**Product**
A solar-powered walk-behind tractor with a digging chain, for smallholder farms.

**Who and why**
- Our young company serves village farming groups that make deep planting beds. They break the hard layer under the topsoil with pickaxes.
- We need the first machines working in villages soon. Volume is 40 a year.
- Groups share one machine, so it is mid-priced. Repairability matters more than finish.

**Work**
- Open a slot at least 350 mm deep and 90 mm wide.
- Survive buried stones: 1,500 N on the end of the digging arm.
- Travel between plots at 35 m/min or more. Never move toward the operator faster than 20 m/min.
- Keep all wheels down when driving up an 8 degree rise.

**Operator**
- One person, walking. Grips 800 to 1,000 mm above ground, each taking 500 N downward.
- Letting go stops everything, the digging chain within half a second.

**Size and mass**
- At most 1,900 mm long, 1,050 mm wide and 1,100 mm high.
- At most 400 kg, for a light trailer.

**Power**
- 48 V system, 4.7 kW in all.
- Charges from the sun and from the village station: two-pole 30 A plug, socket for a 30 mm panel hole. It must not drive while plugged in.

**Must fit**
- Our stocked tractor wheels: 500 mm diameter, 146 mm wide, four M12 bolts on a 100 mm circle.

**Environment**
- Abrasive soil, dust, rain, 40 °C.
- Wearing parts changed in the village with hand tools.

**Making**
The maker is a general farm-machinery shop that cuts, forms, welds, machines and paints metal. Its suppliers cover castings, forgings, mouldings, gears, electronics and standard drive parts.

## Design

**Where the digger goes**

The digging arm settles the layout. To reach 350 mm below ground from a shaft above it, the arm must be over half a metre long, and it carries moving teeth. Behind the axle it would run at the operator's feet, or push the grips far back. I put it in front. The machine then digs while backing toward the operator, so the boom trails, and drive wheels and feet stay on unbroken soil. The price is that the tractor follows a person who walks backward. I propose that only with a hold-to-run lever and a reverse limit of 18 m/min, and the buyer has yet to say whether the groups can work so.

The headshaft sits 210 mm above ground and the boom measures 567 mm from there to the nose roller. At 67 degrees down the nose axis is 567 × sin 67° − 210 = 312 mm deep, and the teeth reach 120 mm beyond it: about 430 mm. The surplus allows for worn teeth and for tyres standing on clods.

The boom needs a tunnel through the hull, so it lies 120 mm to one side of the middle. A single castor stands beside it on the other side. Two castors would need a place on the boom's side too, where the tunnel is.

**Turning the chain**

The boom could carry its own drive shaft and swing about a separate pivot, but the distance to a fixed motor would then change with depth. I swing it about the headshaft itself, on bronze bushes round two hollow trunnions, so the motor chain keeps its length. Pressed in, the bushes would need a workshop to change them. Each slides by hand into a seat bored 0.04 mm wider, and a set screw holds it there.

I give digging 3 kW. At 3,000 rpm that is 9.55 N m. Through a 7:1 planetary gearbox and a 15 to 30 tooth duplex chain it becomes 9.55 × 14 × 0.93 = 124 N m at 214 rpm. The ten-tooth sprocket moves the 42 mm pitch chain at 1.5 m/s with 124 / 0.068 = 1.8 kN. A stone would stop this dead, so a friction hub slips at 300 N m and caps the pull at 4.4 kN. The 31.75 mm headshaft then sees 48 MPa in torsion. The chain also bends it between its bearings: 4.4 kN × 136 × 212 / 348 mm = 365 N m, or 116 MPa before its keyseat and the motor chain's pull on the overhung hub are counted. Its fatigue life has to be worked out with both.

Eighteen teeth are bolted to the chain. They are 4.76 mm wear plate of 450 HB, bent 60 degrees to either side, so a narrow chain cuts a slot about 105 mm wide. The inside bend radius is 20 mm, just over four thicknesses, because this plate cracks in a tight bend. Two M8 bolts hold each tooth, so a village can change one. The nose roller's bearings and seals are pressed in, which hand tools can't undo, so the spare roller comes with them fitted, at a higher price.

**Lifting the boom**

A hydraulic ram would be compact, but it brings a pump, hoses and oil into dust. A self-locking electric screw of 10 kN holds without power. Its lever is 140 mm long and the effective arm never falls below 117 mm, so it gives at least 1,170 N m. With the boom pushed out by 35 mm for a worn chain, 1,500 N on the raised nose asks 1,500 × 0.602 = 903 N m, or 7.7 kN at the screw. The boom's own weight brings that to about 8.3 kN by estimate.

The levers turn a thick pivot tube. It passes the torque to a 12.7 mm cheek and on to a solid 47.6 × 50.8 mm stub, where the screw's full 1,400 N m gives 68 MPa. The beam is a welded box that slides on this stub. A screw tightens the chain through 35 mm of travel and two bolts clamp it. Hard strips, screwed on, take the chain's rollers.

**Driving and steering**

A differential would need separate steering or brakes. Two geared motors steer by speed alone behind a free castor. Each 0.7 kW motor gives 2.09 × 120 × 0.9 = 225 N m. I estimate that feeding the cut takes 330 N m from both, against 450. On 500 mm tyres, 27 rpm is 42 m/min.

Each half axle is the same 31.75 mm ground C45 shafting as the headshaft, in the same flange bearings: one size to stock. A drive wheel carries about 1.1 kN at 154 mm from the outer bearing. That is 170 N m and 54 MPa. Normalised C45 yields at about 305, so a rut may treble the load without bending the axle; fatigue at the bearing's grub screws isn't worked out yet. Each motor hangs on its axle, and a torque arm takes the reaction.

**Forty hulls a year**

At 40 a year a casting pattern or press tool has few machines to pay for it. The frame is laser-cut and bent steel that locates itself by tabs and slots, then is welded and painted. The skins are 3.42 mm S235. The two inner spines, which take the axles' inner bearings, the lift and one end of the boom's pivot, are 6.35 mm S355. Floor and deck bolt on, so the drives can be reached.

The solar laminate bends in one direction only, so the hood is a plain arc of 1,135 mm radius. Its 100 W tops up the pack but doesn't run the machine. Four 12 V, 80 Ah sealed lead batteries hold 3.84 kWh. Lithium would be lighter, but lead blocks are easier to replace in a village, and their 94 kg sits near the drive axle, where it gives grip.

**Wiring that fails safe**

Current passes a 125 A fuse, an isolator and a contactor. The key switch, a contact in the charging socket, the stop button and the hold-to-run lever are in series with the contactor's coil, so opening any one cuts all four motors. Springs close the three motor brakes. The controllers sit on an aluminium shelf over the batteries, and two filtered fans blow past them. The control loom hangs in a slack loop between the back panel and the handle box. A keyed plug parts it for service.

**Putting it together**

The welded hull gets its inner bearings first, then travel motors and half axles. The boom root comes up from below and is pinned by its trunnions before the headshaft slides through. Beam, chain and teeth follow, then actuator, castor, wheels, deck, digging motor and floor. Batteries and shelf go in from above, and the canopy drops over the hull with handles and hood already on it.

**Check against the brief**

- Slot: met, about 430 mm deep and 105 mm wide.
- Stone load: met in the boom and its lift; missed in how firmly the machine stands, because it comes too near to tipping over the castor and the far wheel. How near is also to be tested. With the boom raised and extended and the castor turned the worst way, it is 1,500 N × 0.38 m = 570 N m against the weight's 2,943 N × 0.20 m = 589, only 3% more. Before release the castor must stand further ahead, on a heavier arm; how far has to be worked out, and whether the hull's 3.42 mm front then holds the arm. With the beam fully extended, its two sides alone see 1,500 N × 222 mm / 8,225 mm³ = 40 MPa, and their S355 yields at 355.
- Travel: 42 m/min forward and 18 m/min toward the operator, both met.
- Rise of 8 degrees: to be tested. I estimate the centre of mass 200 mm ahead of the axle and 165 mm above it. Lifting the castor then takes 2,943 N × 0.175 m = 515 N m, and the controllers limit the wheels to 480.
- Grips: 880 mm high, met. With 500 N on a grip's end the handle arm sees about 85 MPa and the back panel about 185. The canopy's screws also carry this load, so the whole path is to be tested.
- Stopping: letting go cuts all motors. I expect the chain to stop in 0.3 s; to be tested.
- Size: about 1,730 × 950 × 965 mm, met.
- Mass: I estimate 300 kg. Adding up the pieces gives nearer 330, before cables. Met either way.
- Power: 3,000 + 2 × 700 W, 180 W for the lift and about 100 W for the 24 V supply make 4.7 kW at 48 V. Met as rated power. With the motors' losses the pack gives about 48 V × 110 A = 5.3 kW, so I must ask the buyer which of the two the limit means.
- Charging and wheels: the socket takes the 30 A plug and its contact blocks driving; the hubs carry four M12 on 100 mm. Met.
- Heat, dust and rain: to be tested.
- Village repair: met except for the digging chain. Teeth and wear strips are bolted or screwed, the boom's bushes slide out once their screws are undone, and the nose roller is changed whole, with its bearings and seals. The digging sprocket comes out with the boom root, once the headshaft and the trunnions are drawn. The chain has only riveted pins in the model, and must get a joining link that hand tools can open.
- Price: not costed.
- First machines soon: not shown; the suppliers' delivery times are needed first.

I know the weak spots. The model still has the castor close in on its lighter arm. At full power the pack lasts under an hour. Feeding the cut needs 1.3 kN from wheels that carry 2.2 kN, a friction of 0.6, which wet soil may not give. There the feed must be slower or the wheels ballasted; a pull test has to show by how much. With the boom raised, the sagging chain's teeth clear the ground by only about 48 mm; if the village paths need more, the boom must rest higher, and the hood's front edge, which its teeth only just clear, must rise with it. As it sinks, they pass the tyre of a castor turned sideways by under 9 mm, so caked mud will rub. The castor's new place must widen that gap too. Changing a battery means lifting off the canopy and the shelf.

design.py (build123d, millimetres) builds the pieces and their assembly, and ends with product, the parts list, where each made piece names the folder of its shop programs. Its other words: bodies: what moves as one, the first standing still; joins: how the copies of a body hold; joints: a tree, each at 0 in the pose drawn; loops: pins that close a linkage; couples: gears, screws, belts and cables; rolls: how it runs on the floor; cables: drawn only; order: each copy with the way it comes from, and how far; show: about six seconds of the product at work; along: threaded on before the wire is fixed; digs: goes into the ground; in_place: wound, tied or threaded where it sits; yearly: how many are made in a year; spec: the ratings, loads, sizes and flows of such a product; drives: what moves each axis; tools: tool points with their payload; unit: two parts of one bought reducer or screw. Part 1 of 4:

FILE: design.py
"""Walk-behind solar tractor with a digging chain. x runs to its left side, y to the operator; the origin is on the floor under the drive axle."""

import math
from functools import cache

from build123d import *


# Stock sheet and plate, and inside bend radii
THIN, WALL, PLATE, HEAVY, THICK, BLOCK = 1.9, 3.42, 4.76, 6.35, 9.53, 12.7
THIN_R, WALL_R = 2, 4
# Clearance holes, and the holes of self-clinching nuts
CLEAR = {3: 3.2, 4: 4.5, 5: 5.5, 6: 6.6, 8: 9, 10: 11, 12: 13.5, 20: 20.3}
CLINCH_HOLE = {3: 4.2, 5: 6.4, 6: 8.7}
LEAD_IN = 0.8  # chamfer at the mouth of a bore
WELD_GAP = 0.2  # on each side of a piece that is slipped into another and welded
TAB_L, TAB_Z, LUG_TAB, TAB_PLAY = 30, (250, 360), 16, 0.2  # tabs and slots locate the hull's plates and lugs, and are welded and ground flush

# Drive wheels
TYRE_R, TYRE_W, LUG_H, LUGS, LUG_ANGLE = 250, 146, 18, 16, 42
BEAD_R, RIM_R, RIM_W, WELL_R, DISC_T = 152, 165, 122, 122, 5  # 12 inch rim
WHEEL_X, WHEEL_PCD = 402, 100  # four M12 wheel bolts on PCD 100
AXLE_Z = TYRE_R
SHAFT_D, SHAFT_CHAMFER = 31.75, 0.6  # 1 1/4 inch ground shafting, for both half axles and the headshaft
KEY_W, KEY_H, KEY_DEPTH, KEY_TOP = 10, 8, 5, 19.2  # DIN 6885 key 10 x 8 and its keyways
HEAD_KEY_L, SLIP_KEY_L, AXLE_KEY_L, KEY_PLAY = 45, 36, 63, 0.2
SHAFT_BORE, KEYWAY_W, KEYWAY_R = SHAFT_D + 0.04, KEY_W + 0.04, 0.5  # hubs slide onto the shafting
HUB_D, HUB_RECESS, HUB_FLANGE_D, HUB_PILOT, HUB_KEY_X = 50, 41, 130, 7, 320
AXLE_FROM, AXLE_END, END_THREAD, END_WASHER = 18, 365, 20, (37, 13, 3)  # a washer, bolted tight onto the axle's end, keeps each hub against its bearing

# Hull
HALF, FRONT_Y, TAIL_Y, HULL_TOP, CORNER_R = 230, -570, 190, 420, 28
INSIDE = HALF - WALL
KEEL = [(FRONT_Y, 179), (-526, 179), (-465, 130), (-395, 130), (-268, 191), (-177, 190), (-60, 137), (70, 137), (TAIL_Y, 197)]  # lower edge of the sides
FLOOR_LIFT, FLOOR_GAP, LUG_X = 3, 0.8, 212
FLOOR_BOLTS = [(LUG_X, -430)] + [(side * LUG_X, y) for side in (1, -1) for y in (-222, 45, 140)]
SLOT_X, SLOT_TOP = (-180, -50), 350  # the boom's way through the front
SPINE_X, SPINE_SLOT, BULKHEAD_Y, PIN_WINDOW = 60, 4.6, -262, 24
STAND_X, STAND_W, STAND_R, STAND_FOOT, STAND_RISE = 103.5, 166, 8, 295, 95  # a channel on the spine carries the digging motor
DRAW_BOLT_X, DRAW_BOSS, DRAW_THREAD = 31, 72, 22  # a bolt with a lock nut in its lip draws the motor up, to tighten the chain
DECK_FRONT, DECK_TOP = -780, HULL_TOP + WALL  # the deck's nose is the soil shield
DECK_BOLTS = [(side * LUG_X, y) for side in (1, -1) for y in (-518, -100, 150)]
CHAIN_SLOT_X, STAND_PLAY = 160, 1.5  # the deck is cut out for the motor's stand and chain
OUTLETS, OUTLET, OUTLET_PITCH, OUTLET_AT = 18, (150, 8), 14, (90, -680)  # cooling air leaves through the deck's nose
DECK_GROMMETS, GROMMET_HOLE, GROMMET_BORE = [(side * 200, y) for side in (1, -1) for y in (-165, -45)] + [(0, 163)], 18, 11.6
SKIRT_SCREW_Y, SKIRT_SCREW_Z = (-485, -340, -195, -50, 95), 404

# Flange bearings UCF206-20
UNIT_SIDE, UNIT_BOLTS, UNIT_FLANGE, UNIT_HEIGHT, UNIT_MID, UNIT_WALL_HOLE = 108, 83, 14, 31, 18, 46
RING_FROM, RING_L = 2.1, 38.1
GRUB_Z, GRUB_ANGLES, GRUB_L = 35, (-60, 60), 6
NIPPLE_THREAD, NIPPLE_TAP, NIPPLE_AF, NIPPLE_HEX = 5.5, 8.5, 7, 3  # grease nipples DIN 71412 A M6

# Castor, 9 x 3.50-4
CASTOR_X, CASTOR_Y, CASTOR_H, CASTOR_TRAIL, CASTOR_R, CASTOR_W, CASTOR_YAW = 102, -752, 290, 45, 114, 95, 5
CASTOR_PLATE, CASTOR_BOLTS, CASTOR_T, CASTOR_RACE = (110, 140), (80, 105), 5, 25
ARM_W, ARM_FRONT, ARM_LIP, ARM_H, ARM_FLAT = 130, -832, 32, 122, 30
BRACE_Y, BRACE_Z, BRACE_SINK, BRACE_DRAIN = 78, 82, 6, 6  # from the swivel

# Hood: one arc about a centre below the floor
HOOD_CENTRE, HOOD_R, HOOD_FROM, HOOD_TO, HOOD_W, HOOD_CORNER = (175, -170), 1135, 153.5, 88.5, 480, 10
LAMINATE_T, LAMINATE_W, LAMINATE_FROM, LAMINATE_TO = 2.5, 466, 152.7, 89
UNDER_R = HOOD_R - LAMINATE_T - THIN
RIB_ANGLES, RIB_W, RIB_H, HOOD_SCREW_X = (151, 137.5, 124, 110.5, 97), 40, 20, 212
JUNCTION_X, JUNCTION_ANGLE, JUNCTION, JUNCTION_CUT = 120, 103.5, (110, 70, 16), (116, 76, 10)  # on the laminate's back, through the hood sheet

# Canopy
CANOPY_HALF, SHIM_H, SHIM_END = HALF + THIN, 28, 15  # it drops freely over the hull, and shims then fill the gap at its screws
SKIRT_Z, SKIRT_KNEE_Y, BACK_LEAN, BACK_H = 388, -580, 7, 535
PANEL_R, PANEL_FOOT_Z, PANEL_SLOPE, PANEL_REAR_Y, PANEL_LEAN, PANEL_CORNER, PANEL_LAP = 1093, 505, 3.3, 112, 11, 32, 24
ISOLATOR_Y, ISOLATOR_Z, ISOLATOR_SIDE, ISOLATOR_H, ISOLATOR_SCREWS, ISOLATOR_HOLE = -385, 600, 100, 36, 80, 62
SOCKET_AT, GLAND_AT, SOCKET_HOLE, GLAND_HOLE = (-100, 340), (120, 300), 30.3, 20.3  # on the back panel
FAN_AT, FAN_SIDE, FAN_T, FAN_FLANGE, FAN_SCREWS, FAN_BORE, FAN_HUB = [(75, 450), (-75, 450)], 120, 38, 5, 105, 115.6, 54
FILTER_SIDE, FILTER_T, FILTER_SEAT = 125, 10, 6

# Handles
HANDLE_X, HANDLE_W, HANDLE_DEEP, HANDLE_SLOPE, HANDLE_ROOT, HANDLE_END_Y = 193, 56, 40, 40, 228, 475
HANDLE_SLOTS, HANDLE_SLOT_FROM, HANDLE_SLOT_PITCH, HANDLE_SLOT = 4, 65, 82, (62, 12)
FOOT_W, FOOT_BOLTS, FOOT_SLIDE = 68, (HANDLE_ROOT - 85, HANDLE_ROOT + 45), 4
GRIP_TUBE_D, GRIP_TUBE_WALL, GRIP_TUBE_L, GRIP_DROP, GRIP_FROM, GRIP_D, GRIP_BORE = 25.4, 2.4, 140, 27, 35, 34, 24.8
BOX_W, BOX_FROM, BOX_TO, BOX_DEEP, BOX_SINK = 2 * HANDLE_X - HANDLE_W, 120, 360, 78, 2
BOX_SCREWS, BOX_SCREW_Z, LID_SCREWS, LID_SCREW_Z, LID_LIP = (170, 320), -26, (165, 325), -66, 26
CONTROL_X, CONTROL_Z, CONTROL_HOLE = {"stop": 95, "key": -15, "dig": -52, "lift": -89, "travel": -126}, -42, 22.3  # IEC 60947-5-1 holes of 22
MONITOR_X, MONITOR_D, MONITOR_HOLE, MONITOR_DEEP = 37, 52, 52.5, 38
RUN_PIVOT, RUN_SWING, RUN_SCREW, RUN_EARS, RUN_SLIT = (30, 20), 12, (-23.5, 21), 12, 1.5  # hold-to-run lever under the grip
PADDLE_PIVOT, PADDLE_SWING = (41, 21), 25  # steering paddle over the far grip
BOX_GLAND_X, SEAM_GAP = (120, 70, -70), 0.2
LOOM_BEND, LOOM_TURN = 55, 45  # radii of the control loom's slack loop between the back panel and the box
GASKET_T, GASKET_W, LID_GAP = 4, 10, 2.7  # the foam is squeezed by a third
BOARD_SIZE, BOARD_HOLES, BOARD_R, BOARD_T, BOARD_Y, STANDOFF_L = (150, 90), (140, 80), 3, 1.6, 215, 8

# Digging chain, 1.654 inch pitch
BOOM_X, HEAD_Y, HEAD_Z, BOOM_REST = -120, -420, 210, 2  # fully raised, the boom droops so far that its teeth keep clear of the hood
DIG_PITCH, DIG_LINKS, DIG_TEETH, NOSE_TEETH, DIG_SAG = 42.01, 36, 10, 8, 25
DIG_ROLLER, DIG_INNER, DIG_PLATE_T, DIG_PLATE_H = 17.9, 25, 3.25, 20
DIG_HALF = DIG_INNER / 2 + 2 * DIG_PLATE_T
TOOTH_W, TOOTH_FOOT, TOOTH_HOLE_V, TOOTH_HOLES, TOOTH_BEND_V, TOOTH_ANGLE = 44, 10, 20, 24, 30, 60
TOOTH_R = 20  # 450 HB plate is bent cold at an inside radius of four thicknesses or more
TOOTH_BLADE, TOOTH_HOOK, TOOTH_BEVEL, TOOTH_LAND = 22, 9, 35, 0.8
TOOTH_TILT, TOOTH_RELIEF = 6, 5  # each tooth leans, and its tip falls back, so that only the edge meets the soil
SPROCKET_OD, SPROCKET_W, SPROCKET_HUB_D, SPROCKET_HUB_L, SPROCKET_SEAT_R, SPROCKET_FLANK = 150, 20, 50, 46, 9.1, 32
SPROCKET_EDGE, SPROCKET_ROOT_R, SPROCKET_SCREW_Z, FACE_SEAL = 0.5, 1, 14.5, (48.5, 70, 5.5, 1)

# Boom, measured from the headshaft
STUB_W, STUB_H, STUB_FROM, STUB_TO = 47.625, 50.8, 90, 380
BEAM_H = 72
BEAM_FROM, BEAM_PLAY, STRIP_FROM, STRIP_SHORT, STRIP_PLAY = 185, 0.6, 205, 62, 0.4
STRIP_W, STRIP_SCREWS, STRIP_SINK, STRIP_HEAD = 23, (30, 150, 270), 1.5, 13.4  # the chain's rollers run on the wear strips, its plates beside them
CLAMP_BOLTS, CLAMP_THREAD, TAKE_UP, LET_BACK = (255, 335), 15, 35, 15
CHEEK_T, CHEEK_R, CHEEK_KNEE, CHEEK_TO, CHEEK_END_H = BLOCK, 46, 100, 165, 38  # the near cheek carries the whole lift torque into the stub
DOWELS, DOWEL, DOWEL_HOLE = (105, 150), (10, 60), 9.97
COMB_NOTCH_R, COMB_R, COMB_END = 43, 52, 8  # a notched rib sets the levers' gap and angle
TENSION_SIDE, TENSION_LUG_AT, TENSION_PAD_AT, TENSION_LUG_H, TENSION_REACH = 48.5, 135, 192, 30, 61.5
PIVOT_D, PIVOT_WALL, PIVOT_SPIGOT, PIVOT_NIPPLE_Z, PIVOT_PLAY = 69.85, 9.525, 66, 33, 0.1
PIVOT_SHIM = (62, 50.06, 1)  # DIN 988, its thickness picked at assembly to leave that play on each side, so that both face seals stay pressed
BUSH_OD, BUSH_L, BUSH_FLANGE_D, BUSH_FLANGE_T, BUSH_SEAT = 60.08, 40, 75, 5, 60.12  # bought bushes are oversize for pressing; the seat is bored wider still, so that they slide in by hand
BUSH_SCREW_Z, BUSH_STOP = 17, 27.5  # a set screw ends in a blind hole in each bush
TRUNNION_D, TRUNNION_BORE, TRUNNION_FLANGE_D, TRUNNION_FLANGE_T, TRUNNION_L, TRUNNION_PLAY = 50, 41, 138, 8, 42, 0.3
ROLLER_OD, ROLLER_HUB_D, ROLLER_SHOULDER_D, ROLLER_SHOULDER_W = 122, 62, 41, 2.6
GREASE_RING_T = 3.04  # wider than the roller's shoulder, so that the nose nuts clamp the inner rings without loading the balls
BEARING_6204, ROLLER_SEAT, LIP_SEAL_W = (20, 47, 14), 46.98, 7  # the seat is 47 N7, for the bearings and their DIN 3760 seals 28 x 47 x 7
NOSE_PIN_AF, NOSE_PIN_HEAD, NOSE_PIN_L, NOSE_PIN_THREAD, NOSE_PIN_D, NOSE_WELL, GREASE_WAY = 28.575, 16, 80, 24, 19.97, (18, 11), 3
NOSE_SPACER, SPACER_EDGE, SLEEVE_HOLE, SLEEVE_PROUD, GREASE_RING = (28, 20.1), 0.6, 28.3, 0.5, (28.5, 22, 6)

# Boom lift
LEVER_R, LEVER_ANGLE, LIFT_X, LIFT_Z, LIFT_FORK, FORK_HOLE = 140, 64, 0, 378, 33, 12.3
LIFT_CLOSED, LIFT_STROKE, LIFT_EYE, LIFT_ROD, LIFT_TUBE, LIFT_HOLE = 350, 150, 32, 30, 50, 12.2  # the actuator's end switches limit the boom
LIFT_GEAR, LIFT_MOTOR, LIFT_OFFSET, LIFT_GLAND = (20, 55, 66), (56, 115), 60, (54, 9)  # gearbox: start, length, width
LIFT_PIN_D, LIFT_PIN_HEAD, LIFT_PIN_GROOVE, LIFT_CLIP = 11.95, (17, 4), (10, 1.3), (20, 10, 1.2)
NOTCH, CURTAIN, CURTAIN_T, CURTAIN_HOLE, CURTAIN_SWING, CURTAIN_SCREWS = (58, 104), (108, 134), 3, 51.5, 14, [(side * 43, z) for side in (1, -1) for z in (304, 402)]
CURTAIN_WASHER = (18, 6.4, 1.6)
CROSS_Y, CROSS_SIDE, CROSS_WALL, CROSS_PROUD, LUG_JAW = 10, 50.8, 3.2, 3, (14, 8)

# Digging drive: geared motor, duplex chain ISO 606 08B-2 and slip hub
PITCH, ROLLER_D, ROW_PITCH, TOOTH_T = 12.7, 8.51, 13.92, 7
CHAIN_LINK = (7.75, 1.7, 11.8)  # width inside, thickness and height of the plates
PINION, HEAD_WHEEL, MOTOR_LINKS, DIG_GEAR = 15, 30, 74, 7
GEAR_SIDE, GEAR_BOLTS, GEAR_PILOT, GEAR_SHAFT, GEAR_SLIDE, DIG_SHAFT_L = 115, 92, 80, 25, 14, 60
SET_SCREW_Z, PINION_HUB, PINION_L, PINION_KEY_TOP = 18, 45, 35, 15.5
SLIP_X, SLIP_L, SLIP_D, SLIP_CORE, SLIP_COLLAR, SLIP_FLANGE, SLIP_LINING, SLIP_SCREW_Z = 116, 68, 88, 58, 52, 8, 4, 40
DIG_MOTOR, BRAKE, COWL_L, COWL_LAP = (90, 180, 125), (87, 36), 66, 20  # gearbox length, motor diameter, motor length
GUARD_Y, GUARD_X, GUARD_TOP, GUARD_SCREWS = (-560, -405), (118, 180, 202), 600, [(193, -545), (193, -420)]

# Travel drive: a geared motor with its own brake hangs on each half axle
TRAVEL_X, TRAVEL_TILT, TRAVEL_GEAR, TRAVEL_MOTOR = 140, 8, 120, (125, 110, 90)  # axle to motor, motor diameter, motor length
TRAVEL_W, TRAVEL_R, HOLLOW_D, HOLLOW_ENDS, HOLLOW_SCREW_Z = 108, 72, 48, (-56, 70), 62
REACTION_R, REACTION_D, REACTION_L = 125, 36, 31  # its torque arm ends in a rubber bush, bolted to the spine

# Batteries, BCI group 24 (260 x 173 x 225 over the posts), and the shelf above them
BATTERY, BATTERY_GAP, LID_STEP, POST_Y, POST_H = (173, 260, 215), 6, 0.8, 105, 10
PAN_Y, PAN_H, PAN_PLAY, MAT_T, PAD_SIDE, PAD_T = -120, 30, 0.2, 3, 150, 12
ROD_X, ROD_L, ROD_UNDER, CLAMP_W, SPACER_L = 192, 330, 10, 40, 55
SHELF_W, SHELF_Y, SHELF_LIP = 412, (-324, 115), 16
# name: middle, length, width, height, terminals; all fuses lie behind the far panel
UNITS = {"fuse": ((-118, -300), 120, 36, 30, 2), "shunt": ((8, -300), 120, 36, 24, 3), "isolator plug": ((126, -300), 96, 36, 30, 2),
         "contactor": ((-108, -246), 100, 60, 62, 4), "dig": ((66, -221), 220, 110, 52, 7), "travel fuse": ((-118, -188), 120, 36, 30, 2),
         "service": ((-118, -142), 120, 36, 28, 4), "block": ((-118, -92), 120, 50, 28, 4), "travel": ((81, -110), 190, 100, 46, 7),
         "charger": ((-96, -12), 160, 85, 42, 4), "converter": ((105, -14), 130, 75, 32, 4), "canopy plug": ((-108, 56), 130, 30, 30, 6),
         "lift": ((126, 57), 100, 60, 32, 4), "loom": ((-40, 95), 190, 30, 30, 14)}

UP, DOWN = (Align.CENTER, Align.CENTER, Align.MIN), (Align.CENTER, Align.CENTER, Align.MAX)
X, Y, Z = Vector(1, 0, 0), Vector(0, 1, 0), Vector(0, 0, 1)


def sin(angle):
    return math.sin(math.radians(angle))


def cos(angle):
    return math.cos(math.radians(angle))


def tan(angle):
    return math.tan(math.radians(angle))


def polar(r, angle, centre=(0, 0)):
    return centre[0] + r * cos(angle), centre[1] + r * sin(angle)


def grid(a, b):
    return [(i * a / 2, j * b / 2) for i in (1, -1) for j in (1, -1)]


def seat(point, way, across=None):
    """The place whose z points along way."""
    return Location(Plane(origin=point, x_dir=across, z_dir=way))


def outline(corners):
    """A polygon; a corner's third number is its radius."""
    with BuildSketch() as shape:
        Polygon(*[c[:2] for c in corners], align=None)
        for corner in corners:
            if len(corner) > 2 and corner[2]:
                fillet(shape.vertices().sort_by_distance((*corner[:2], 0))[0], corner[2])
    return shape.sketch


def beside(points, gap):
    """The line that runs gap to the left of points."""
    ways = [(Vector(b) - Vector(a)).normalized() for a, b in zip(points, points[1:])]
    lefts = [Z.cross(w) for w in [ways[0], *ways, ways[-1]]]
    moved = [Vector(p) + (a + b) * (gap / (1 + a.dot(b))) for p, a, b in zip(points, lefts, lefts[1:])]
    return [(p.X, p.Y) for p in moved]


def bent(points, t, r):
    """The section of a bent sheet that lies to the left of points, with inside radius r."""
    left = [(Vector(b) - Vector(a)).cross(Vector(c) - Vector(b)).Z > 0 for a, b, c in zip(points, points[1:], points[2:])]
    here = [(*p, k) for p, k in zip(points, [0, *[r + t if turn else r for turn in left], 0])]
    there = [(*p, k) for p, k in zip(beside(points, t), [0, *[r if turn else r + t for turn in left], 0])]
    return outline(here + there[::-1])


def band(inner, outer, start, end):
    """A strip along the hood's arc."""
    with BuildSketch() as shape:
        with BuildLine():
            for r in (inner, outer):
                CenterArc(HOOD_CENTRE, r, start, end - start)
            for angle in (start, end):
                Line(polar(inner, angle, HOOD_CENTRE), polar(outer, angle, HOOD_CENTRE))
        make_face()
    return shape.sketch


def pan(w, l, h, t, r, lip=False, closed=False):
    """A sheet with four flanges bent up, which meet at the corners if closed; with lip, only the two at +x and -x."""
    with BuildPart() as tray:
        run = l if lip else l - 2 * (r + t)
        extrude(Plane.XZ * bent([(-w / 2, h), (-w / 2, 0), (w / 2, 0), (w / 2, h)], t, r), run / 2, both=True)
        if not lip:
            extrude(Plane.YZ * bent([(-l / 2, h), (-l / 2, 0), (l / 2, 0), (l / 2, h)], t, r), w / 2 - r - t, both=True)
        if closed:
            with BuildSketch(Plane.XY.offset(r + t + 1)):
                with Locations(((w - t) / 2, 0), ((t - w) / 2, 0)):
                    Rectangle(t, l)
                with Locations((0, (l - t) / 2), (0, (t - l) / 2)):
                    Rectangle(w - 2 * (t + SEAM_GAP), t)
            extrude(amount=h - r - t - 1)
    return tray.part


def tabs(middles, t, play=0):
    """Tabs that reach through upright plates of thickness t; with play, their slots."""
    with BuildSketch() as shape:
        with Locations(*[(u, z) for u in middles for z in TAB_Z]):
            Rectangle(t + play, TAB_L + play)
    return shape.sketch


def on_hood(x, angle, r):
    """A place on the hood's arc, with z pointing outward."""
    return seat((x, *polar(r, angle, HOOD_CENTRE)), (0, cos(angle), sin(angle)), X)


def opposite(a, b, c):
    """The angle of a triangle that lies opposite its side c."""
    return math.degrees(math.acos((a * a + b * b - c * c) / (2 * a * b)))


def chain_span(pitch, n1, n2, links):
    """The distance between two chain wheels for a whole number of links."""
    r1, r2 = (pitch / 2 / sin(180 / n) for n in (n1, n2))
    span = links * pitch / 3
    for _ in range(20):
        a = math.asin((r1 - r2) / span) / math.pi
        span = (links - n1 * (0.5 + a) - n2 * (0.5 - a)) * pitch / 2 / cos(180 * a)
    return span


def chain_pins(pitch, n1, n2, links, gap, sag=0):
    """The pins of a chain, clockwise from the top of wheel 1, which has a roller at the angle gap; wheel 2 lies along +x."""
    r1, r2 = (pitch / 2 / sin(180 / n) for n in (n1, n2))
    span = chain_span(pitch, n1, n2, links)
    top = 90 - math.degrees(math.asin((r1 - r2) / span))
    run, wrap = span * sin(top) / pitch, n2 * top / 180
    pins = []
    for s in (k + ((top - gap) * n1 / 360) % 1 for k in range(links)):
        if s < run:
            pins.append(polar(s * pitch, top - 90, polar(r1, top)))
        elif s < run + wrap:
            pins.append(polar(r2, top - (s - run) * 360 / n2, (span, 0)))
        elif s < 2 * run + wrap:
            share = (s - run - wrap) / run
            x, y = polar(share * run * pitch, 270 - top, polar(r2, -top, (span, 0)))
            pins.append((x, y - 4 * sag * share * (1 - share)))
        else:
            pins.append(polar(r1, -top - (s - 2 * run - wrap) * 360 / n1))
    return pins


def chain_links(pins):
    """Each link's place, x along its travel and y outward, and its length."""
    pairs = [(Vector(a), Vector(b)) for a, b in zip(pins, pins[1:] + pins[:1])]
    return [(seat((a + b) / 2, Z, b - a), (b - a).length) for a, b in pairs]


# Places that follow from the sizes
BACK = seat((0, TAIL_Y, DECK_TOP), (0, -cos(BACK_LEAN), -sin(BACK_LEAN)), X)  # outer face of the back panel: y up along it, z inward
HANDLE_START = (BACK * Pos(0, HANDLE_ROOT, -HEAVY)).position
HANDLE = seat(HANDLE_START, (0, -sin(HANDLE_SLOPE), cos(HANDLE_SLOPE)), X)  # upper face of the arms: y up along them
HANDLE_L = (HANDLE_END_Y - HANDLE_START.Y) / cos(HANDLE_SLOPE)
GRIP_Z = HANDLE_START.Z + HANDLE_L * sin(HANDLE_SLOPE) - GRIP_DROP
BOOM = seat((BOOM_X, HEAD_Y, HEAD_Z), -X, (0, *polar(1, 180 + BOOM_REST)))  # x to the nose, y up, z to the far side
BOOM_L = chain_span(DIG_PITCH, DIG_TEETH, NOSE_TEETH, DIG_LINKS)
DIG_PINS = chain_pins(DIG_PITCH, DIG_TEETH, NOSE_TEETH, DIG_LINKS, 90 + BOOM_REST, DIG_SAG)
NOSE_TURN = math.degrees(math.atan2(max(DIG_PINS)[1], max(DIG_PINS)[0] - BOOM_L))  # a gap of the nose roller lies under the foremost pin
TOOTH_LINKS = [place for place, _ in chain_links(DIG_PINS)[1::2]]
TOOTH_ORDER = [((-1, 1), (1, 1), (-1, -1), (1, 1), (-1, 1), (1, -1))[k % 6] for k in range(len(TOOTH_LINKS))]  # side of the chain; bent out or in
LEVER_PIN = Vector(LIFT_X, *polar(LEVER_R, LEVER_ANGLE, (HEAD_Y, HEAD_Z)))
LIFT_PIVOT = Vector(LIFT_X, LEVER_PIN.Y + math.sqrt(LIFT_CLOSED ** 2 - (LIFT_Z - LEVER_PIN.Z) ** 2), LIFT_Z)
LIFT_WAY = (LEVER_PIN - LIFT_PIVOT).normalized()
LIFT_SPAN = (LIFT_PIVOT - Vector(LIFT_X, HEAD_Y, HEAD_Z)).length
BOOM_DROP = opposite(LEVER_R, LIFT_SPAN, LIFT_CLOSED + LIFT_STROKE) - opposite(LEVER_R, LIFT_SPAN, LIFT_CLOSED)  # 65 degrees
LIFT_SWING = math.ceil(math.degrees(math.asin(LEVER_R / LIFT_SPAN)) - opposite(LIFT_CLOSED, LIFT_SPAN, LEVER_R))
CURTAIN_Y = BULKHEAD_Y - WALL
CURTAIN_Z = LIFT_Z + (CURTAIN_Y - CURTAIN_T / 2 - LIFT_PIVOT.Y) * LIFT_WAY.Z / LIFT_WAY.Y
DIG_MOTOR_Y = FRONT_Y + WALL + STAND_W / 2
DIG_MOTOR_Z = HEAD_Z + math.sqrt(chain_span(PITCH, HEAD_WHEEL, PINION, MOTOR_LINKS) ** 2 - (DIG_MOTOR_Y - HEAD_Y) ** 2)
STAND_TOP = DIG_MOTOR_Z + STAND_RISE
TEETH_HALF = (ROW_PITCH + TOOTH_T) / 2
MOTOR_CHAIN_X = SLIP_X + SLIP_FLANGE + SLIP_LINING + TEETH_HALF
HEAD_FROM, HEAD_TO = -HALF - TRUNNION_FLANGE_T - 42, SLIP_X + SLIP_L
AXLE_KEY_X = (TRAVEL_X + HOLLOW_ENDS[1] - AXLE_KEY_L / 2, HUB_KEY_X)
AXLE_KEYSEATS = [(x, AXLE_KEY_L + KEY_PLAY) for x in AXLE_KEY_X]
HEAD_KEYSEATS = [(BOOM_X, HEAD_KEY_L + KEY_PLAY), (HEAD_TO - SLIP_KEY_L / 2, SLIP_KEY_L + KEY_W + KEY_PLAY)]  # the slip hub's runs out at the shaft's end
REACTION = polar(REACTION_R, -TRAVEL_TILT, (0, AXLE_Z))
HUB_FROM = HALF + RING_FROM + RING_L
HUB_L, HUB_BORE_L = WHEEL_X + HUB_PILOT - HUB_FROM, AXLE_END - HUB_FROM
BEAM_GAP, STRIP_L = STUB_W + BEAM_PLAY, round(BOOM_L - STRIP_SHORT - STRIP_FROM)
BEAM_HALF, NOSE_RING_Z = BEAM_GAP / 2 + PLATE, GREASE_RING_T / 2 + BEARING_6204[2]
NOSE_SPACER_L, NOSE_SLEEVE_L = BEAM_GAP / 2 - NOSE_RING_Z, BEAM_HALF + SLEEVE_PROUD - NOSE_RING_Z
NEAR_PIVOT_L = SPINE_X - PIVOT_SHIM[2] - PIVOT_PLAY - BUSH_FLANGE_T - BOOM_X - STUB_W / 2
FAR_PIVOT_L = BOOM_X + INSIDE - PIVOT_SHIM[2] - PIVOT_PLAY - BUSH_FLANGE_T - STUB_W / 2
FORK_X = (LIFT_X + LIFT_FORK / 2, LIFT_X - LIFT_FORK / 2 - HEAVY)
BUSH_SEAT_L, LIFT_GRIP = BUSH_L - BUSH_FLANGE_T + 1, LIFT_FORK + 2 * HEAVY + 1
LIFT_PIN_L, CROSS_L = LIFT_GRIP + 5, INSIDE + SPINE_X + HEAVY + CROSS_PROUD
FLOOR_LINE = beside(KEEL, FLOOR_LIFT)
PAN_W, PAN_L = (2 * side + BATTERY_GAP for side in BATTERY[:2])  # inside
BATTERY_X, BATTERY_OFF = ((side + BATTERY_GAP) / 2 + LID_STEP - PAN_PLAY for side in BATTERY[:2])  # the pads push each battery into its corner
BATTERY_Y = [PAN_Y + side * BATTERY_OFF for side in (-1, 1)]
BATTERY_Z = DECK_TOP + THIN + MAT_T
CLAMP_Z = BATTERY_Z + BATTERY[2]
SHELF_Z = CLAMP_Z + HEAVY + SPACER_L + THIN
RODS = [(side * ROD_X, y) for side in (1, -1) for y in BATTERY_Y]
UNIT_SCREWS = [(x + side * (length / 2 - 7), y) for (x, y), length, *_ in UNITS.values() for side in (1, -1)]


# ---------------------------------------------------------------- hull, welded from S235

def hull_skin(plan, side):
    """A side of the hull that wraps round its front corner."""
    with BuildPart() as skin:
        extrude(bent(plan, WALL, CORNER_R), HULL_TOP, dir=Z)
        edge = [KEEL[0], *[(*p, 40) for p in KEEL[1:-1]], KEEL[-1], (TAIL_Y, HULL_TOP), (FRONT_Y, HULL_TOP)]
        extrude(Plane.YZ * outline(edge), HALF, both=True, mode=Mode.INTERSECT)
        with BuildSketch(Plane.YZ.offset(side * HALF)):
            with Locations((0, AXLE_Z)):
                Circle(UNIT_WALL_HOLE / 2)
                with Locations(*grid(UNIT_BOLTS, UNIT_BOLTS)):
                    Circle(CLEAR[10] / 2)
            with Locations(*[(y, SKIRT_SCREW_Z) for y in SKIRT_SCREW_Y]):
                Circle(CLINCH_HOLE[6] / 2)
            with Locations(*[(y, HULL_TOP) for x, y in DECK_BOLTS if x * side > 0]):
                Rectangle(LUG_TAB + TAB_PLAY, 2 * THICK)
            add(tabs([TAIL_Y - WALL / 2], WALL, TAB_PLAY))
            if side < 0:
                add(tabs([BULKHEAD_Y - WALL / 2], WALL, TAB_PLAY))
                with Locations((HEAD_Y, HEAD_Z)):
                    Circle(TRUNNION_D / 2)
                    with Locations(*grid(UNIT_BOLTS, UNIT_BOLTS)):
                        Circle(CLEAR[10] / 2)
        extrude(amount=WALL, both=True, mode=Mode.SUBTRACT)
        with Locations(*[on_floor(x, y) * Pos(HALF - LUG_X, 0, THIN + THICK / 2) for x, y in FLOOR_BOLTS if x * side > 0]):
            Box(3 * WALL, LUG_TAB + TAB_PLAY, THICK + TAB_PLAY, mode=Mode.SUBTRACT)
        if side > 0:
            extrude(Plane.XZ.offset(-FRONT_Y) * tabs([SPINE_X + HEAVY / 2], HEAVY, TAB_PLAY), WALL, both=True, mode=Mode.SUBTRACT)
            slot = [(SLOT_X[0] - 1, 0), (SLOT_X[1], 0), (SLOT_X[1], SLOT_TOP, 15), (SLOT_X[0] - 1, SLOT_TOP)]
            extrude(Plane.XZ.offset(-FRONT_Y) * outline(slot), WALL, both=True, mode=Mode.SUBTRACT)
    return skin.part


def make_near_skin():
    return hull_skin([(SLOT_X[0], FRONT_Y), (HALF, FRONT_Y), (HALF, TAIL_Y)], 1)


def make_far_skin():
    return hull_skin([(-HALF, TAIL_Y), (-HALF, FRONT_Y), (SLOT_X[0], FRONT_Y)], -1)


def make_castor_arm():
    """A channel that rises to the hull's front; origin over the swivel."""
    front, back, bend = ARM_FRONT - CASTOR_Y, FRONT_Y - CASTOR_Y, WALL + WALL_R
    with BuildPart() as arm:
        section = bent([(-ARM_W / 2, ARM_H), (-ARM_W / 2, 0), (ARM_W / 2, 0), (ARM_W / 2, ARM_H)], WALL, WALL_R)
        extrude(Plane.XZ.offset(-back) * section, back - front - bend, dir=-Y)
        extrude(Plane.YZ * outline([(front, 0), (back, 0), (back, ARM_H), (back - ARM_FLAT, ARM_H), (front + ARM_FLAT, ARM_LIP), (front, ARM_LIP)]), ARM_W, both=True, mode=Mode.INTERSECT)
        extrude(Plane.YZ * bent([(front, ARM_LIP), (front, 0), (0, 0)], WALL, WALL_R), ARM_W / 2 - bend, both=True)
        with Locations(*grid(*CASTOR_BOLTS)):
            Cylinder(CLEAR[10] / 2, WALL, align=UP, mode=Mode.SUBTRACT)
    return arm.part


def make_castor_brace():
    """It closes the arm's root to a box, and leads the castor's moment into the spine"""
    back, top, half = FRONT_Y - CASTOR_Y, ARM_H - BRACE_SINK, ARM_W / 2 - WALL - WELD_GAP
    with BuildPart() as brace:
        extrude(Plane.YZ * bent([(back, top), (back - ARM_FLAT, top), (BRACE_Y, BRACE_Z), (BRACE_Y, WALL)], WALL, WALL_R), half, both=True)
        chamfer(brace.edges().filter_by(Axis.Y).group_by(Axis.Z)[0], BRACE_DRAIN)
    return brace.part


# ---------------------------------------------------------------- canopy and hood

@cache
def panel_shape(inset):
    """The side panel's outline, drawn in by inset."""
    corner = (PANEL_REAR_Y, PANEL_FOOT_Z)
    edges = [polar(1000, 180 + PANEL_SLOPE, corner), corner, polar(600, 90 + PANEL_LEAN, corner)]
    with BuildSketch() as shape:
        Polygon(*beside(edges, inset), (-1000, 1100), align=None)
        with Locations(HOOD_CENTRE):
            Circle(PANEL_R - inset, mode=Mode.INTERSECT)
        fillet(shape.vertices(), PANEL_CORNER - inset)
    return shape.sketch


def panel_screws():
    """One in each corner, one in each straight side and two along the arc."""
    edges = panel_shape(PANEL_LAP / 2).edges().sort_by(SortBy.LENGTH)
    spots = [e @ 0.5 for e in edges[:-1]] + [edges[-1] @ (1 / 3), edges[-1] @ (2 / 3)]
    return [(p.X, p.Y) for p in spots]


def make_surround():
    """The green side of the canopy, drawn in the y-z plane."""
    nose = polar(UNDER_R, HOOD_FROM - 0.3, HOOD_CENTRE)
    foot = (TAIL_Y + 3, DECK_TOP)
    with BuildPart() as surround:
        with BuildSketch():
            add(outline([(nose[0] - 20, nose[1] - 4), (SKIRT_KNEE_Y, SKIRT_Z, 100), (foot[0], SKIRT_Z, 8), foot, polar(600, 90 + BACK_LEAN, foot), (nose[0] - 20, 1100)]))
            with Locations(HOOD_CENTRE):
                Circle(UNDER_R, mode=Mode.INTERSECT)
            add(panel_shape(PANEL_LAP), mode=Mode.SUBTRACT)
            with Locations(*panel_screws()):
                Circle(CLINCH_HOLE[6] / 2, mode=Mode.SUBTRACT)
            with Locations(*[(y, SKIRT_SCREW_Z) for y in SKIRT_SCREW_Y]):
                Circle(CLEAR[6] / 2, mode=Mode.SUBTRACT)
        extrude(amount=THIN)
    return surround.part


def side_panel(isolator):
    with BuildPart() as panel:
        with BuildSketch():
            add(panel_shape(0))
            with Locations(*panel_screws()):
                Circle(CLEAR[6] / 2, mode=Mode.SUBTRACT)
            if isolator:
                with Locations((ISOLATOR_Y, ISOLATOR_Z)):
                    Circle(ISOLATOR_HOLE / 2, mode=Mode.SUBTRACT)
                    with Locations(*grid(ISOLATOR_SCREWS, ISOLATOR_SCREWS)):
                        Circle(CLEAR[5] / 2, mode=Mode.SUBTRACT)
        extrude(amount=THIN)
    return panel.part


def make_near_panel():
    return side_panel(True)


def make_far_panel():
    return side_panel(False)


def make_rib():
    """A channel across the canopy; its web lies on z = 0 and z points away from the hood"""
    with BuildPart() as rib:
        extrude(Plane.YZ * bent([(-RIB_W / 2, RIB_H), (-RIB_W / 2, 0), (RIB_W / 2, 0), (RIB_W / 2, RIB_H)], THIN, THIN_R), CANOPY_HALF, both=True)
        with Locations((HOOD_SCREW_X, 0), (-HOOD_SCREW_X, 0)):
            Cylinder(CLINCH_HOLE[5] / 2, THIN, align=UP, mode=Mode.SUBTRACT)
    return rib.part


def make_back_panel():
    """It closes the canopy and carries the fans; the handles slide in its slots to suit the control box"""
    with BuildPart() as panel:
        with BuildSketch():
            with Locations((0, BACK_H / 2)):
                Rectangle(2 * CANOPY_HALF, BACK_H - 2)
            with Locations(*[(side * HANDLE_X, y) for side in (1, -1) for y in FOOT_BOLTS]):
                SlotCenterToCenter(FOOT_SLIDE, CLEAR[10], mode=Mode.SUBTRACT)
            for at, hole in ((SOCKET_AT, SOCKET_HOLE), (GLAND_AT, GLAND_HOLE)):
                with Locations(at):
                    Circle(hole / 2, mode=Mode.SUBTRACT)
            with Locations(*FAN_AT):
                Circle(FAN_BORE / 2, mode=Mode.SUBTRACT)
                with Locations(*grid(FAN_SCREWS, FAN_SCREWS)):
                    Circle(CLEAR[4] / 2, mode=Mode.SUBTRACT)
        extrude(amount=PLATE)
    return panel.part


def make_skirt_shim():
    """It slides up between hull and skirt, astride the screws, in the gauge that the two weldments leave room for"""
    first, last = SKIRT_SCREW_Y[0] - SHIM_END, SKIRT_SCREW_Y[-1] + SHIM_END
    with BuildPart() as shim:
        with BuildSketch():
            with Locations(((first + last) / 2, SKIRT_SCREW_Z)):
                RectangleRounded(last - first, SHIM_H, 4)
            with Locations(*[(y, SKIRT_SCREW_Z + SHIM_H / 2) for y in SKIRT_SCREW_Y]):
                SlotCenterToCenter(SHIM_H, CLEAR[6], rotation=90, mode=Mode.SUBTRACT)
        extrude(amount=THIN)
    return shim.part


def make_fan_frame():
    """The air leaves toward -z, past the motor's struts"""
    with BuildPart() as frame:
        with BuildSketch(Plane.XY, Plane.XY.offset(FAN_T - FAN_FLANGE)):
            RectangleRounded(FAN_SIDE, FAN_SIDE, 6)
        extrude(amount=FAN_FLANGE)
        Cylinder(FAN_SIDE / 2 - 0.2, FAN_T, align=UP)
        Cylinder(FAN_BORE / 2, FAN_T, align=UP, mode=Mode.SUBTRACT)
        Cylinder(FAN_HUB / 2, 4.5, align=UP)
        with PolarLocations(0, 2, angular_range=180):
            Box(FAN_BORE + 1, 4.6, 4.5, align=UP)
        Cylinder(4, FAN_T - 10, align=UP)  # spindle
        with Locations(*grid(FAN_SCREWS, FAN_SCREWS)):
            Cylinder(4.3 / 2, FAN_T, align=UP, mode=Mode.SUBTRACT)
    return frame.part


def make_fan_rotor():
    low, high = 5, FAN_T - 0.5
    with BuildPart() as rotor:
        with Locations((0, 0, (low + high) / 2)):
            with PolarLocations(FAN_BORE / 2 - 20, 5):
                Box(40, 42, 1.5, rotation=(40, 0, 0))  # flat blades
            Cylinder(FAN_BORE / 2 - 1.5, high - low, mode=Mode.INTERSECT)
            Cylinder(FAN_HUB / 2, high - low)
        Cylinder(4.05, FAN_T - 9.9, align=UP, mode=Mode.SUBTRACT)
    return rotor.part


def make_fan_filter():
    """A finger guard that holds a washable mat; the mat is left out"""
    with BuildPart() as guard:
        with BuildSketch():
            RectangleRounded(FILTER_SIDE, FILTER_SIDE, 8)
        extrude(amount=FILTER_T)
        with BuildSketch():
            with GridLocations(0, 9, 1, 12):
                Rectangle(FAN_BORE, 7)
            Circle(FAN_BORE / 2, mode=Mode.INTERSECT)
        extrude(amount=FILTER_T, mode=Mode.SUBTRACT)
        with Locations(*[(x, y, FILTER_T) for x, y in grid(FAN_SCREWS, FAN_SCREWS)]):
            CounterBoreHole(CLEAR[4] / 2, 4.5, FILTER_T - FILTER_SEAT)
    return guard.part


def hood_layer(r, t, width, start, end):
    with BuildPart() as layer:
        extrude(Plane.YZ * band(r, r + t, end, start), width / 2, both=True)
        fillet(layer.edges().sort_by(SortBy.LENGTH)[:4], HOOD_CORNER)
        with Locations(*[on_hood(side * HOOD_SCREW_X, angle, r) for angle in RIB_ANGLES for side in (1, -1)]):
            Cylinder(CLEAR[5] / 2, 4 * t, mode=Mode.SUBTRACT)
    return layer.part


def make_hood_sheet():
    with BuildPart() as sheet:
        add(hood_layer(UNDER_R, THIN, HOOD_W, HOOD_FROM, HOOD_TO))
        with BuildSketch(Plane(on_hood(JUNCTION_X, JUNCTION_ANGLE, UNDER_R))):
            RectangleRounded(*JUNCTION_CUT)
        extrude(amount=2 * THIN, both=True, mode=Mode.SUBTRACT)
    return sheet.part


def make_laminate():
    return hood_layer(HOOD_R - LAMINATE_T, LAMINATE_T, LAMINATE_W, LAMINATE_FROM, LAMINATE_TO)


def make_junction_box():
    with BuildPart() as box:
        with BuildSketch(Plane(on_hood(JUNCTION_X, JUNCTION_ANGLE, HOOD_R - 1))):
            RectangleRounded(*JUNCTION[:2], 8)
        extrude(amount=-JUNCTION[2] - LAMINATE_T + 1)
        extrude(Plane.YZ * band(HOOD_R - LAMINATE_T, HOOD_R + 5, HOOD_TO, HOOD_FROM), HALF, both=True, mode=Mode.SUBTRACT)
    return box.part


def make_isolator_body():
    with BuildPart() as body:
        with BuildSketch():
            RectangleRounded(ISOLATOR_SIDE, ISOLATOR_SIDE, 10)
        extrude(amount=ISOLATOR_H)
        fillet(body.edges().group_by(Axis.Z)[-1], 3)
        with Locations((0, 0, ISOLATOR_H)):
            with Locations(*grid(ISOLATOR_SCREWS, ISOLATOR_SCREWS)):
                CounterBoreHole(CLEAR[5] / 2, 6, ISOLATOR_H - 8)
            Cylinder(10.1, 20, align=DOWN, mode=Mode.SUBTRACT)
        with Locations((0, 0, ISOLATOR_H - 16)):
            Cylinder(16.2, 8.2, mode=Mode.SUBTRACT)
        Cylinder(ISOLATOR_HOLE / 2 - 1, 10, align=DOWN)
        with Locations((-16, 0), (16, 0)):
            Cylinder(5, 26, align=DOWN)  # M10 studs
    return body.part


def make_isolator_handle():
    with BuildPart() as handle:
        with Locations((0, 0, ISOLATOR_H)):
            Cylinder(10, 20, align=DOWN)
            Cylinder(32, 8, align=UP)
        with Locations((0, 0, ISOLATOR_H - 16)):
            Cylinder(16, 8)  # the cam that closes the contacts
        with BuildSketch(Plane.XY.offset(ISOLATOR_H + 8)):
            SlotOverall(84, 22)
        extrude(amount=24)
        fillet(handle.edges().group_by(Axis.Z)[-1], 7)
    return handle.part


# ---------------------------------------------------------------- handles and control box

def make_handle_arm():
    """A slotted channel, cut to the back panel's lean at its foot and upright at its top."""
    bend = WALL + WALL_R
    foot, top = tan(HANDLE_SLOPE - BACK_LEAN), tan(HANDLE_SLOPE)
    with BuildPart() as arm:
        section = bent([(HANDLE_W / 2, -HANDLE_DEEP), (HANDLE_W / 2, 0), (-HANDLE_W / 2, 0), (-HANDLE_W / 2, -HANDLE_DEEP)], WALL, WALL_R)
        extrude(Plane.XZ * section, HANDLE_L + 50, both=True)
        ends = [(0, 0), (0, -bend), (-bend * foot, -bend - 0.01), (-HANDLE_DEEP * foot, -HANDLE_DEEP), (HANDLE_L - HANDLE_DEEP * top, -HANDLE_DEEP), (HANDLE_L - bend * top, -bend), (HANDLE_L - bend * top, 0)]
        extrude(Plane.YZ * outline(ends), HANDLE_W, both=True, mode=Mode.INTERSECT)
        with BuildSketch():
            with Locations(*[(0, HANDLE_SLOT_FROM + k * HANDLE_SLOT_PITCH) for k in range(HANDLE_SLOTS)]):
                SlotOverall(*HANDLE_SLOT, rotation=90)
        extrude(amount=-WALL, mode=Mode.SUBTRACT)
        with Locations(*[seat((0, y, BOX_SCREW_Z), X) for y in BOX_SCREWS]):
            Cylinder(CLEAR[6] / 2, HANDLE_W, mode=Mode.SUBTRACT)  # in both legs, so that one arm serves either side
    return arm.part


def make_handle_foot():
    with BuildPart() as foot:
        with BuildSketch():
            with Locations((0, sum(FOOT_BOLTS) / 2)):
                RectangleRounded(FOOT_W, FOOT_BOLTS[1] - FOOT_BOLTS[0] + 36, 8)
            with Locations(*[(0, y) for y in FOOT_BOLTS]):
                Circle(CLEAR[10] / 2, mode=Mode.SUBTRACT)
        extrude(amount=HEAVY)
    return foot.part


def make_handle_cap():
    with BuildPart() as cap:
        with BuildSketch():
            RectangleRounded(HANDLE_W + 6, 2 * GRIP_DROP + 8, 5)
            Circle(GRIP_TUBE_D / 2 + WELD_GAP, mode=Mode.SUBTRACT)
        extrude(amount=HEAVY)
    return cap.part


def make_grip_tube():
    with BuildPart() as tube:
        with BuildSketch():
            Circle(GRIP_TUBE_D / 2)
            Circle(GRIP_TUBE_D / 2 - GRIP_TUBE_WALL, mode=Mode.SUBTRACT)
        extrude(amount=GRIP_TUBE_L)
    return tube.part


def make_grip():
    length = GRIP_TUBE_L - GRIP_FROM
    with BuildPart() as grip:
        Cylinder(GRIP_D / 2, length + 5, align=UP)
        fillet(grip.edges().group_by(Axis.Z)[-1], 6)
        Cylinder(GRIP_D / 2 + 3, 5, align=UP)
        Cylinder(GRIP_BORE / 2, length, align=UP, mode=Mode.SUBTRACT)  # it is stretched over the tube
    return grip.part


def make_control_box():
    """Its front lies between the arms' upper faces, and its top wall carries the controls."""
    length = BOX_TO - BOX_FROM
    with BuildPart() as box:
        with Locations(seat((0, (BOX_FROM + BOX_TO) / 2, -BOX_SINK), -Z, X)):
            add(pan(BOX_W, length, BOX_DEEP, THIN, THIN_R, closed=True))  # its four corner seams are filled with sealant, which is left out
        with Locations(*[seat((x, BOX_TO, CONTROL_Z), Y) for x in CONTROL_X.values()]):
            Cylinder(CONTROL_HOLE / 2, 3 * THIN, mode=Mode.SUBTRACT)
        with Locations(seat((MONITOR_X, BOX_TO, CONTROL_Z), Y)):
            Cylinder(MONITOR_HOLE / 2, 3 * THIN, mode=Mode.SUBTRACT)
        with Locations(*[seat((x, BOX_FROM, CONTROL_Z), Y) for x in BOX_GLAND_X]):
            Cylinder(GLAND_HOLE / 2, 3 * THIN, mode=Mode.SUBTRACT)
        for places, z, hole in ((BOX_SCREWS, BOX_SCREW_Z, CLEAR[6]), (LID_SCREWS, LID_SCREW_Z, CLINCH_HOLE[5])):
            with Locations(*[seat((0, y, z), X) for y in places]):
                Cylinder(hole / 2, BOX_W, mode=Mode.SUBTRACT)
        with Locations(*[(x, BOARD_Y + y, -BOX_SINK) for x, y in grid(*BOARD_HOLES)]):
            Cylinder(CLINCH_HOLE[3] / 2, THIN, align=DOWN, mode=Mode.SUBTRACT)
    return box.part


def make_box_lid():
    with BuildPart() as lid:
        with Locations((0, (BOX_FROM + BOX_TO) / 2, -BOX_SINK - BOX_DEEP - LID_GAP - THIN)):
            add(pan(BOX_W + 2 * THIN, BOX_TO - BOX_FROM, LID_LIP, THIN, THIN_R, lip=True))
        with Locations(*[seat((0, y, LID_SCREW_Z), X) for y in LID_SCREWS]):
            Cylinder(CLEAR[5] / 2, BOX_W + 2 * THIN, mode=Mode.SUBTRACT)
    return lid.part


def make_lid_gasket():
    with BuildPart() as gasket:
        with BuildSketch():
            RectangleRounded(BOX_W, BOX_TO - BOX_FROM, 1)
            RectangleRounded(BOX_W - 2 * GASKET_W, BOX_TO - BOX_FROM - 2 * GASKET_W, 4, mode=Mode.SUBTRACT)
        extrude(amount=GASKET_T)
    return gasket.part

# ---------------------------------------------------------------- wheels and castor

def turned(points):
    """Half a section, radius and height, ready to revolve about z."""
    return Plane.XZ * outline(points)


def both_sides(half):
    return [(r, -z, *k) for r, z, *k in half] + half[::-1]


def make_tyre():
    half, crown, bead = TYRE_W / 2, TYRE_R - LUG_H, RIM_W / 2
    reach = (half + 4) * tan(LUG_ANGLE)
    lug = [(-reach / 2 - 9, -3), (-reach / 2 + 13, -3), (reach / 2 + 11, half + 2), (reach / 2 - 17, half + 2)]
    tread = [(196, half - 6), (212, half), (TYRE_R - 11, half), (TYRE_R - 6, half - 6), (TYRE_R, 30)]
    wall = [(BEAD_R, bead), (RIM_R + 2, bead), (185, half - 3, 20), (crown - 4, half - 5, 16), (crown, 20)]
    air = [(BEAD_R - 1, bead - 12), (185, half - 15, 20), (crown - 14, half - 17, 12)]
    with BuildPart() as tyre:
        for side in (1, -1):
            bar = extrude(Plane.XZ.offset(-170) * outline([(x, side * z) for x, z in lug]), 90, dir=Y, mode=Mode.PRIVATE)
            with PolarLocations(0, LUGS, start_angle=side * 90 / LUGS):
                add(bar)
        revolve(turned(both_sides(tread)), Axis.Z, mode=Mode.INTERSECT)
        revolve(turned(both_sides(wall)), Axis.Z)
        revolve(turned(both_sides(air)), Axis.Z, mode=Mode.SUBTRACT)
    return tyre.part


def make_rim():
    bead = RIM_W / 2
    half = [(RIM_R, bead + 9), (RIM_R, bead), (BEAD_R, bead), (BEAD_R, bead - 20), (WELL_R + 3, bead - 36)]
    with BuildPart() as rim:
        revolve(Plane.XZ * bent(both_sides(half), 3, 1.5), Axis.Z)
        with Locations(seat((WELL_R + 14, 0, bead - 28), (-1, 0, 1.7))):
            Cylinder(4, 32, align=UP)  # valve
    return rim.part


def make_wheel_disc():
    with BuildPart() as disc:
        revolve(Plane.XZ * bent([(HUB_D / 2 + 0.3, 0), (HUB_FLANGE_D / 2 + 6, 0), (92, 12), (WELL_R + 0.05, 12)], DISC_T, 6), Axis.Z)
        with PolarLocations(WHEEL_PCD / 2, 4, start_angle=45):
            Cylinder(CLEAR[12] / 2, 3 * DISC_T, mode=Mode.SUBTRACT)
    return disc.part


def make_castor_plate():
    with BuildPart() as plate:
        with BuildSketch():
            RectangleRounded(*CASTOR_PLATE, 10)
            with Locations(*grid(*CASTOR_BOLTS)):
                Circle(CLEAR[10] / 2, mode=Mode.SUBTRACT)
        extrude(amount=-CASTOR_T)
        Cylinder(43, CASTOR_RACE, align=DOWN)  # upper ball race
        Cylinder(9, CASTOR_RACE + CASTOR_T, align=DOWN)  # king pin
        with Locations((0, 0, -CASTOR_RACE - CASTOR_T - 0.1)):
            Cylinder(9, 1)
            Cylinder(28, 7, align=DOWN)  # lower ball race
    return plate.part


def make_castor_fork():
    inner, hub = CASTOR_W / 2 + 6, (-CASTOR_TRAIL, CASTOR_R - CASTOR_H)
    with BuildPart() as fork:
        extrude(Plane.YZ * bent([(inner + CASTOR_T, -200), (inner + CASTOR_T, -CASTOR_RACE), (-inner - CASTOR_T, -CASTOR_RACE), (-inner - CASTOR_T, -200)], CASTOR_T, 8), 80, both=True)
        leg = [(40, -10), (-40, -10), (-40, -42), (hub[0] - 22, hub[1] - 22, 18), (hub[0] + 18, hub[1] - 22, 18), (40, -42)]
        extrude(Plane.XZ * outline(leg), 80, both=True, mode=Mode.INTERSECT)
        Cylinder(9.1, 80, mode=Mode.SUBTRACT)
        with Locations(seat((hub[0], 0, hub[1]), Y)):
            Cylinder(10, 2 * inner)  # axle sleeve
        with BuildSketch(*[Plane(origin=(hub[0], side * (inner + CASTOR_T), hub[1]), z_dir=Y * side) for side in (1, -1)]):
            RegularPolygon(9, 6, major_radius=False)  # head and nut of the axle bolt
        extrude(amount=8)
    return fork.part


def make_castor_rim():
    half = [(10.05, CASTOR_W / 2 + 5.5), (20, CASTOR_W / 2 + 5.5), (20, 14), (46, 14, 4), (50, 34), (60, 38), (60, 34), (53, 31)]
    with BuildPart() as rim:
        revolve(turned(both_sides(half)), Axis.Z)
    return rim.part


def make_castor_tyre():
    half = [(53, 31), (60, 34), (80, CASTOR_W / 2 + 2, 22), (CASTOR_R, CASTOR_W / 2 - 5, 22)]
    with BuildPart() as tyre:
        revolve(turned(both_sides(half)), Axis.Z)
        for z in (-15, -5, 5, 15):
            revolve(turned([(CASTOR_R - 3, z - 1.2), (CASTOR_R + 1, z - 1.2), (CASTOR_R + 1, z + 1.2), (CASTOR_R - 3, z + 1.2)]), Axis.Z, mode=Mode.SUBTRACT)  # rib tread
    return tyre.part


# ---------------------------------------------------------------- beam, digging chain and teeth

def beam_side(nose_hole, clamp_bolts):
    with BuildPart() as side:
        with BuildSketch():
            Polygon((BEAM_FROM, -BEAM_H / 2), (BOOM_L, -BEAM_H / 2), (BOOM_L, BEAM_H / 2), (BEAM_FROM, BEAM_H / 2), align=None)
            fillet(vertices().group_by(Axis.X)[0], 6)
            with Locations((BOOM_L, 0)):
                Circle(BEAM_H / 2)
                Circle(nose_hole / 2, mode=Mode.SUBTRACT)
            for x in clamp_bolts:
                with Locations((x + (LET_BACK - TAKE_UP) / 2, 0)):
                    SlotCenterToCenter(TAKE_UP + LET_BACK, CLEAR[10], mode=Mode.SUBTRACT)
        extrude(amount=PLATE)
    return side.part


def make_beam_side():
    return beam_side(CLEAR[20], CLAMP_BOLTS)


def make_far_beam_side():
    """The nose's sleeve slides through it, so that the roller goes in with play and the nuts don't bend the beam"""
    return beam_side(SLEEVE_HOLE, ())


def make_beam_flange():
    with BuildPart() as flange:
        Box(STRIP_L, BEAM_GAP, HEAVY, align=(Align.MIN, Align.CENTER, Align.MIN))
        with Locations(*[(x, 0) for x in STRIP_SCREWS]):
            Cylinder(6 / 2, HEAVY, align=UP, mode=Mode.SUBTRACT)  # tapped M6
    return flange.part


def make_wear_strip():
    """A hard bar, screwed on, with the screws' heads below its face"""
    with BuildPart() as strip:
        Box(STRIP_L, STRIP_W, BLOCK, align=(Align.MIN, Align.CENTER, Align.MIN))
        chamfer(strip.edges().filter_by(Axis.Z), 5)  # it leads the chain's plates in
        with Locations(*[(x, 0, BLOCK) for x in STRIP_SCREWS]):
            CounterSinkHole(CLEAR[6] / 2, STRIP_HEAD / 2 + STRIP_SINK, counter_sink_angle=90)
    return strip.part


def roller_chain(pins, roller, inner, plate_t, plate_h, row=0):
    """Rollers between inner plates, and outer plates on every other pitch; a duplex chain has its rows at z = row and -row."""
    links = chain_links(pins)
    with BuildPart() as chain:
        with BuildSketch():
            with Locations(*pins):
                Circle(roller / 2)
        extrude(amount=row + inner / 2, both=True)
        for layer in (0, 1):
            with BuildSketch(mode=Mode.PRIVATE) as plates:
                for place, length in links[layer::2]:
                    with Locations(place):
                        SlotCenterToCenter(length, plate_h - layer * 0.2)
            faces = {middle + z for middle in (row, -row) for z in (inner / 2 + layer * plate_t, -inner / 2 - (layer + 1) * plate_t)}
            extrude([face for z in sorted(faces) for face in (Plane.XY.offset(z) * plates.sketch).faces()], plate_t, dir=Z)
    return chain.part


def make_digging_chain():
    with BuildPart() as chain:
        add(roller_chain(DIG_PINS, DIG_ROLLER, DIG_INNER, DIG_PLATE_T, DIG_PLATE_H))
        with BuildSketch():
            with Locations(*DIG_PINS):
                Circle(4)  # riveted pins
        extrude(amount=DIG_HALF + 1.5, both=True)
        with BuildSketch(*[Plane(place * Pos(0, 0, side * (DIG_HALF - DIG_PLATE_T / 2))) for place, (side, _) in zip(TOOTH_LINKS, TOOTH_ORDER)]):
            RectangleRounded(TOOTH_W - 2, TOOTH_BEND_V - 2, 4, align=(Align.CENTER, Align.MIN))  # the plate that takes a tooth
            with Locations((-TOOTH_HOLES / 2, TOOTH_HOLE_V), (TOOTH_HOLES / 2, TOOTH_HOLE_V)):
                Circle(CLEAR[8] / 2, mode=Mode.SUBTRACT)
        extrude(amount=DIG_PLATE_T / 2, both=True)
    return chain.part


BLADE = seat((0, TOOTH_BEND_V + (TOOTH_R + PLATE) * sin(TOOTH_ANGLE), (TOOTH_R + PLATE) * (1 - cos(TOOTH_ANGLE))), (0, -sin(TOOTH_ANGLE), cos(TOOTH_ANGLE)), X)


def tooth_holes(hand):
    """They lie askew, so that the tooth leans on the chain with its edge furthest out."""
    return [polar(side * TOOTH_HOLES / 2, -hand * TOOTH_TILT, (0, TOOTH_HOLE_V)) for side in (1, -1)]


def tooth(hand):
    """A foot bolted to the chain, and a hooked blade whose leading edge is bevelled on the side that lifts the chip."""
    knee = (TOOTH_BEND_V + (TOOTH_R + PLATE) * tan(TOOTH_ANGLE / 2), 0)
    half, edge = TOOTH_W / 2, TOOTH_W / 2 + TOOTH_HOOK
    with BuildPart() as piece:
        section = bent([(TOOTH_FOOT, 0), knee, polar(knee[0] - TOOTH_BEND_V + 1, TOOTH_ANGLE, knee)], PLATE, TOOTH_R)
        extrude(Plane.YZ * section, half, both=True)
        blade = [(-half, 1), (half, 1), (edge, 7), (edge, TOOTH_BLADE), (-half, TOOTH_BLADE - TOOTH_RELIEF)]  # its whole width reaches over the bending die
        extrude(Plane(BLADE) * outline([(hand * x, y) for x, y in blade]), PLATE, dir=Plane(BLADE).z_dir)
        run = (PLATE - TOOTH_LAND) / tan(TOOTH_BEVEL)
        bevel = outline([(hand * edge, TOOTH_LAND), (hand * edge, PLATE), (hand * (edge - run), PLATE)])
        extrude(BLADE * (Plane.XZ * bevel), TOOTH_BLADE, dir=Plane(BLADE).y_dir, mode=Mode.SUBTRACT)
        with Locations(*tooth_holes(hand)):
            Cylinder(CLEAR[8] / 2, PLATE, align=UP, mode=Mode.SUBTRACT)
    return piece.part


def make_right_tooth():
    return tooth(1)


def make_left_tooth():
    return tooth(-1)


def tooth_places(hand):
    """Where the teeth of that hand sit; each bends toward its own z."""
    lean = Pos(0, TOOTH_HOLE_V) * Rot(0, 0, hand * TOOTH_TILT) * Pos(0, -TOOTH_HOLE_V)
    return [BOOM * place * seat((0, 0, side * (DIG_HALF + (PLATE if out < 0 else 0))), Z * hand, X * hand) * lean
            for place, (side, out) in zip(TOOTH_LINKS, TOOTH_ORDER) if side * out == hand]


# ---------------------------------------------------------------- inside of the hull

def floor_top():
    """The floor's upper face, between the front and the tail."""
    line = beside(floor_line(), THIN)
    return [*line[:-1], floor_end(line)]


def floor_end(line, gap=0):
    (y0, z0), (y1, z1) = line[-2:]
    y = TAIL_Y - WALL - gap
    return y, z0 + (z1 - z0) * (y - y0) / (y1 - y0)
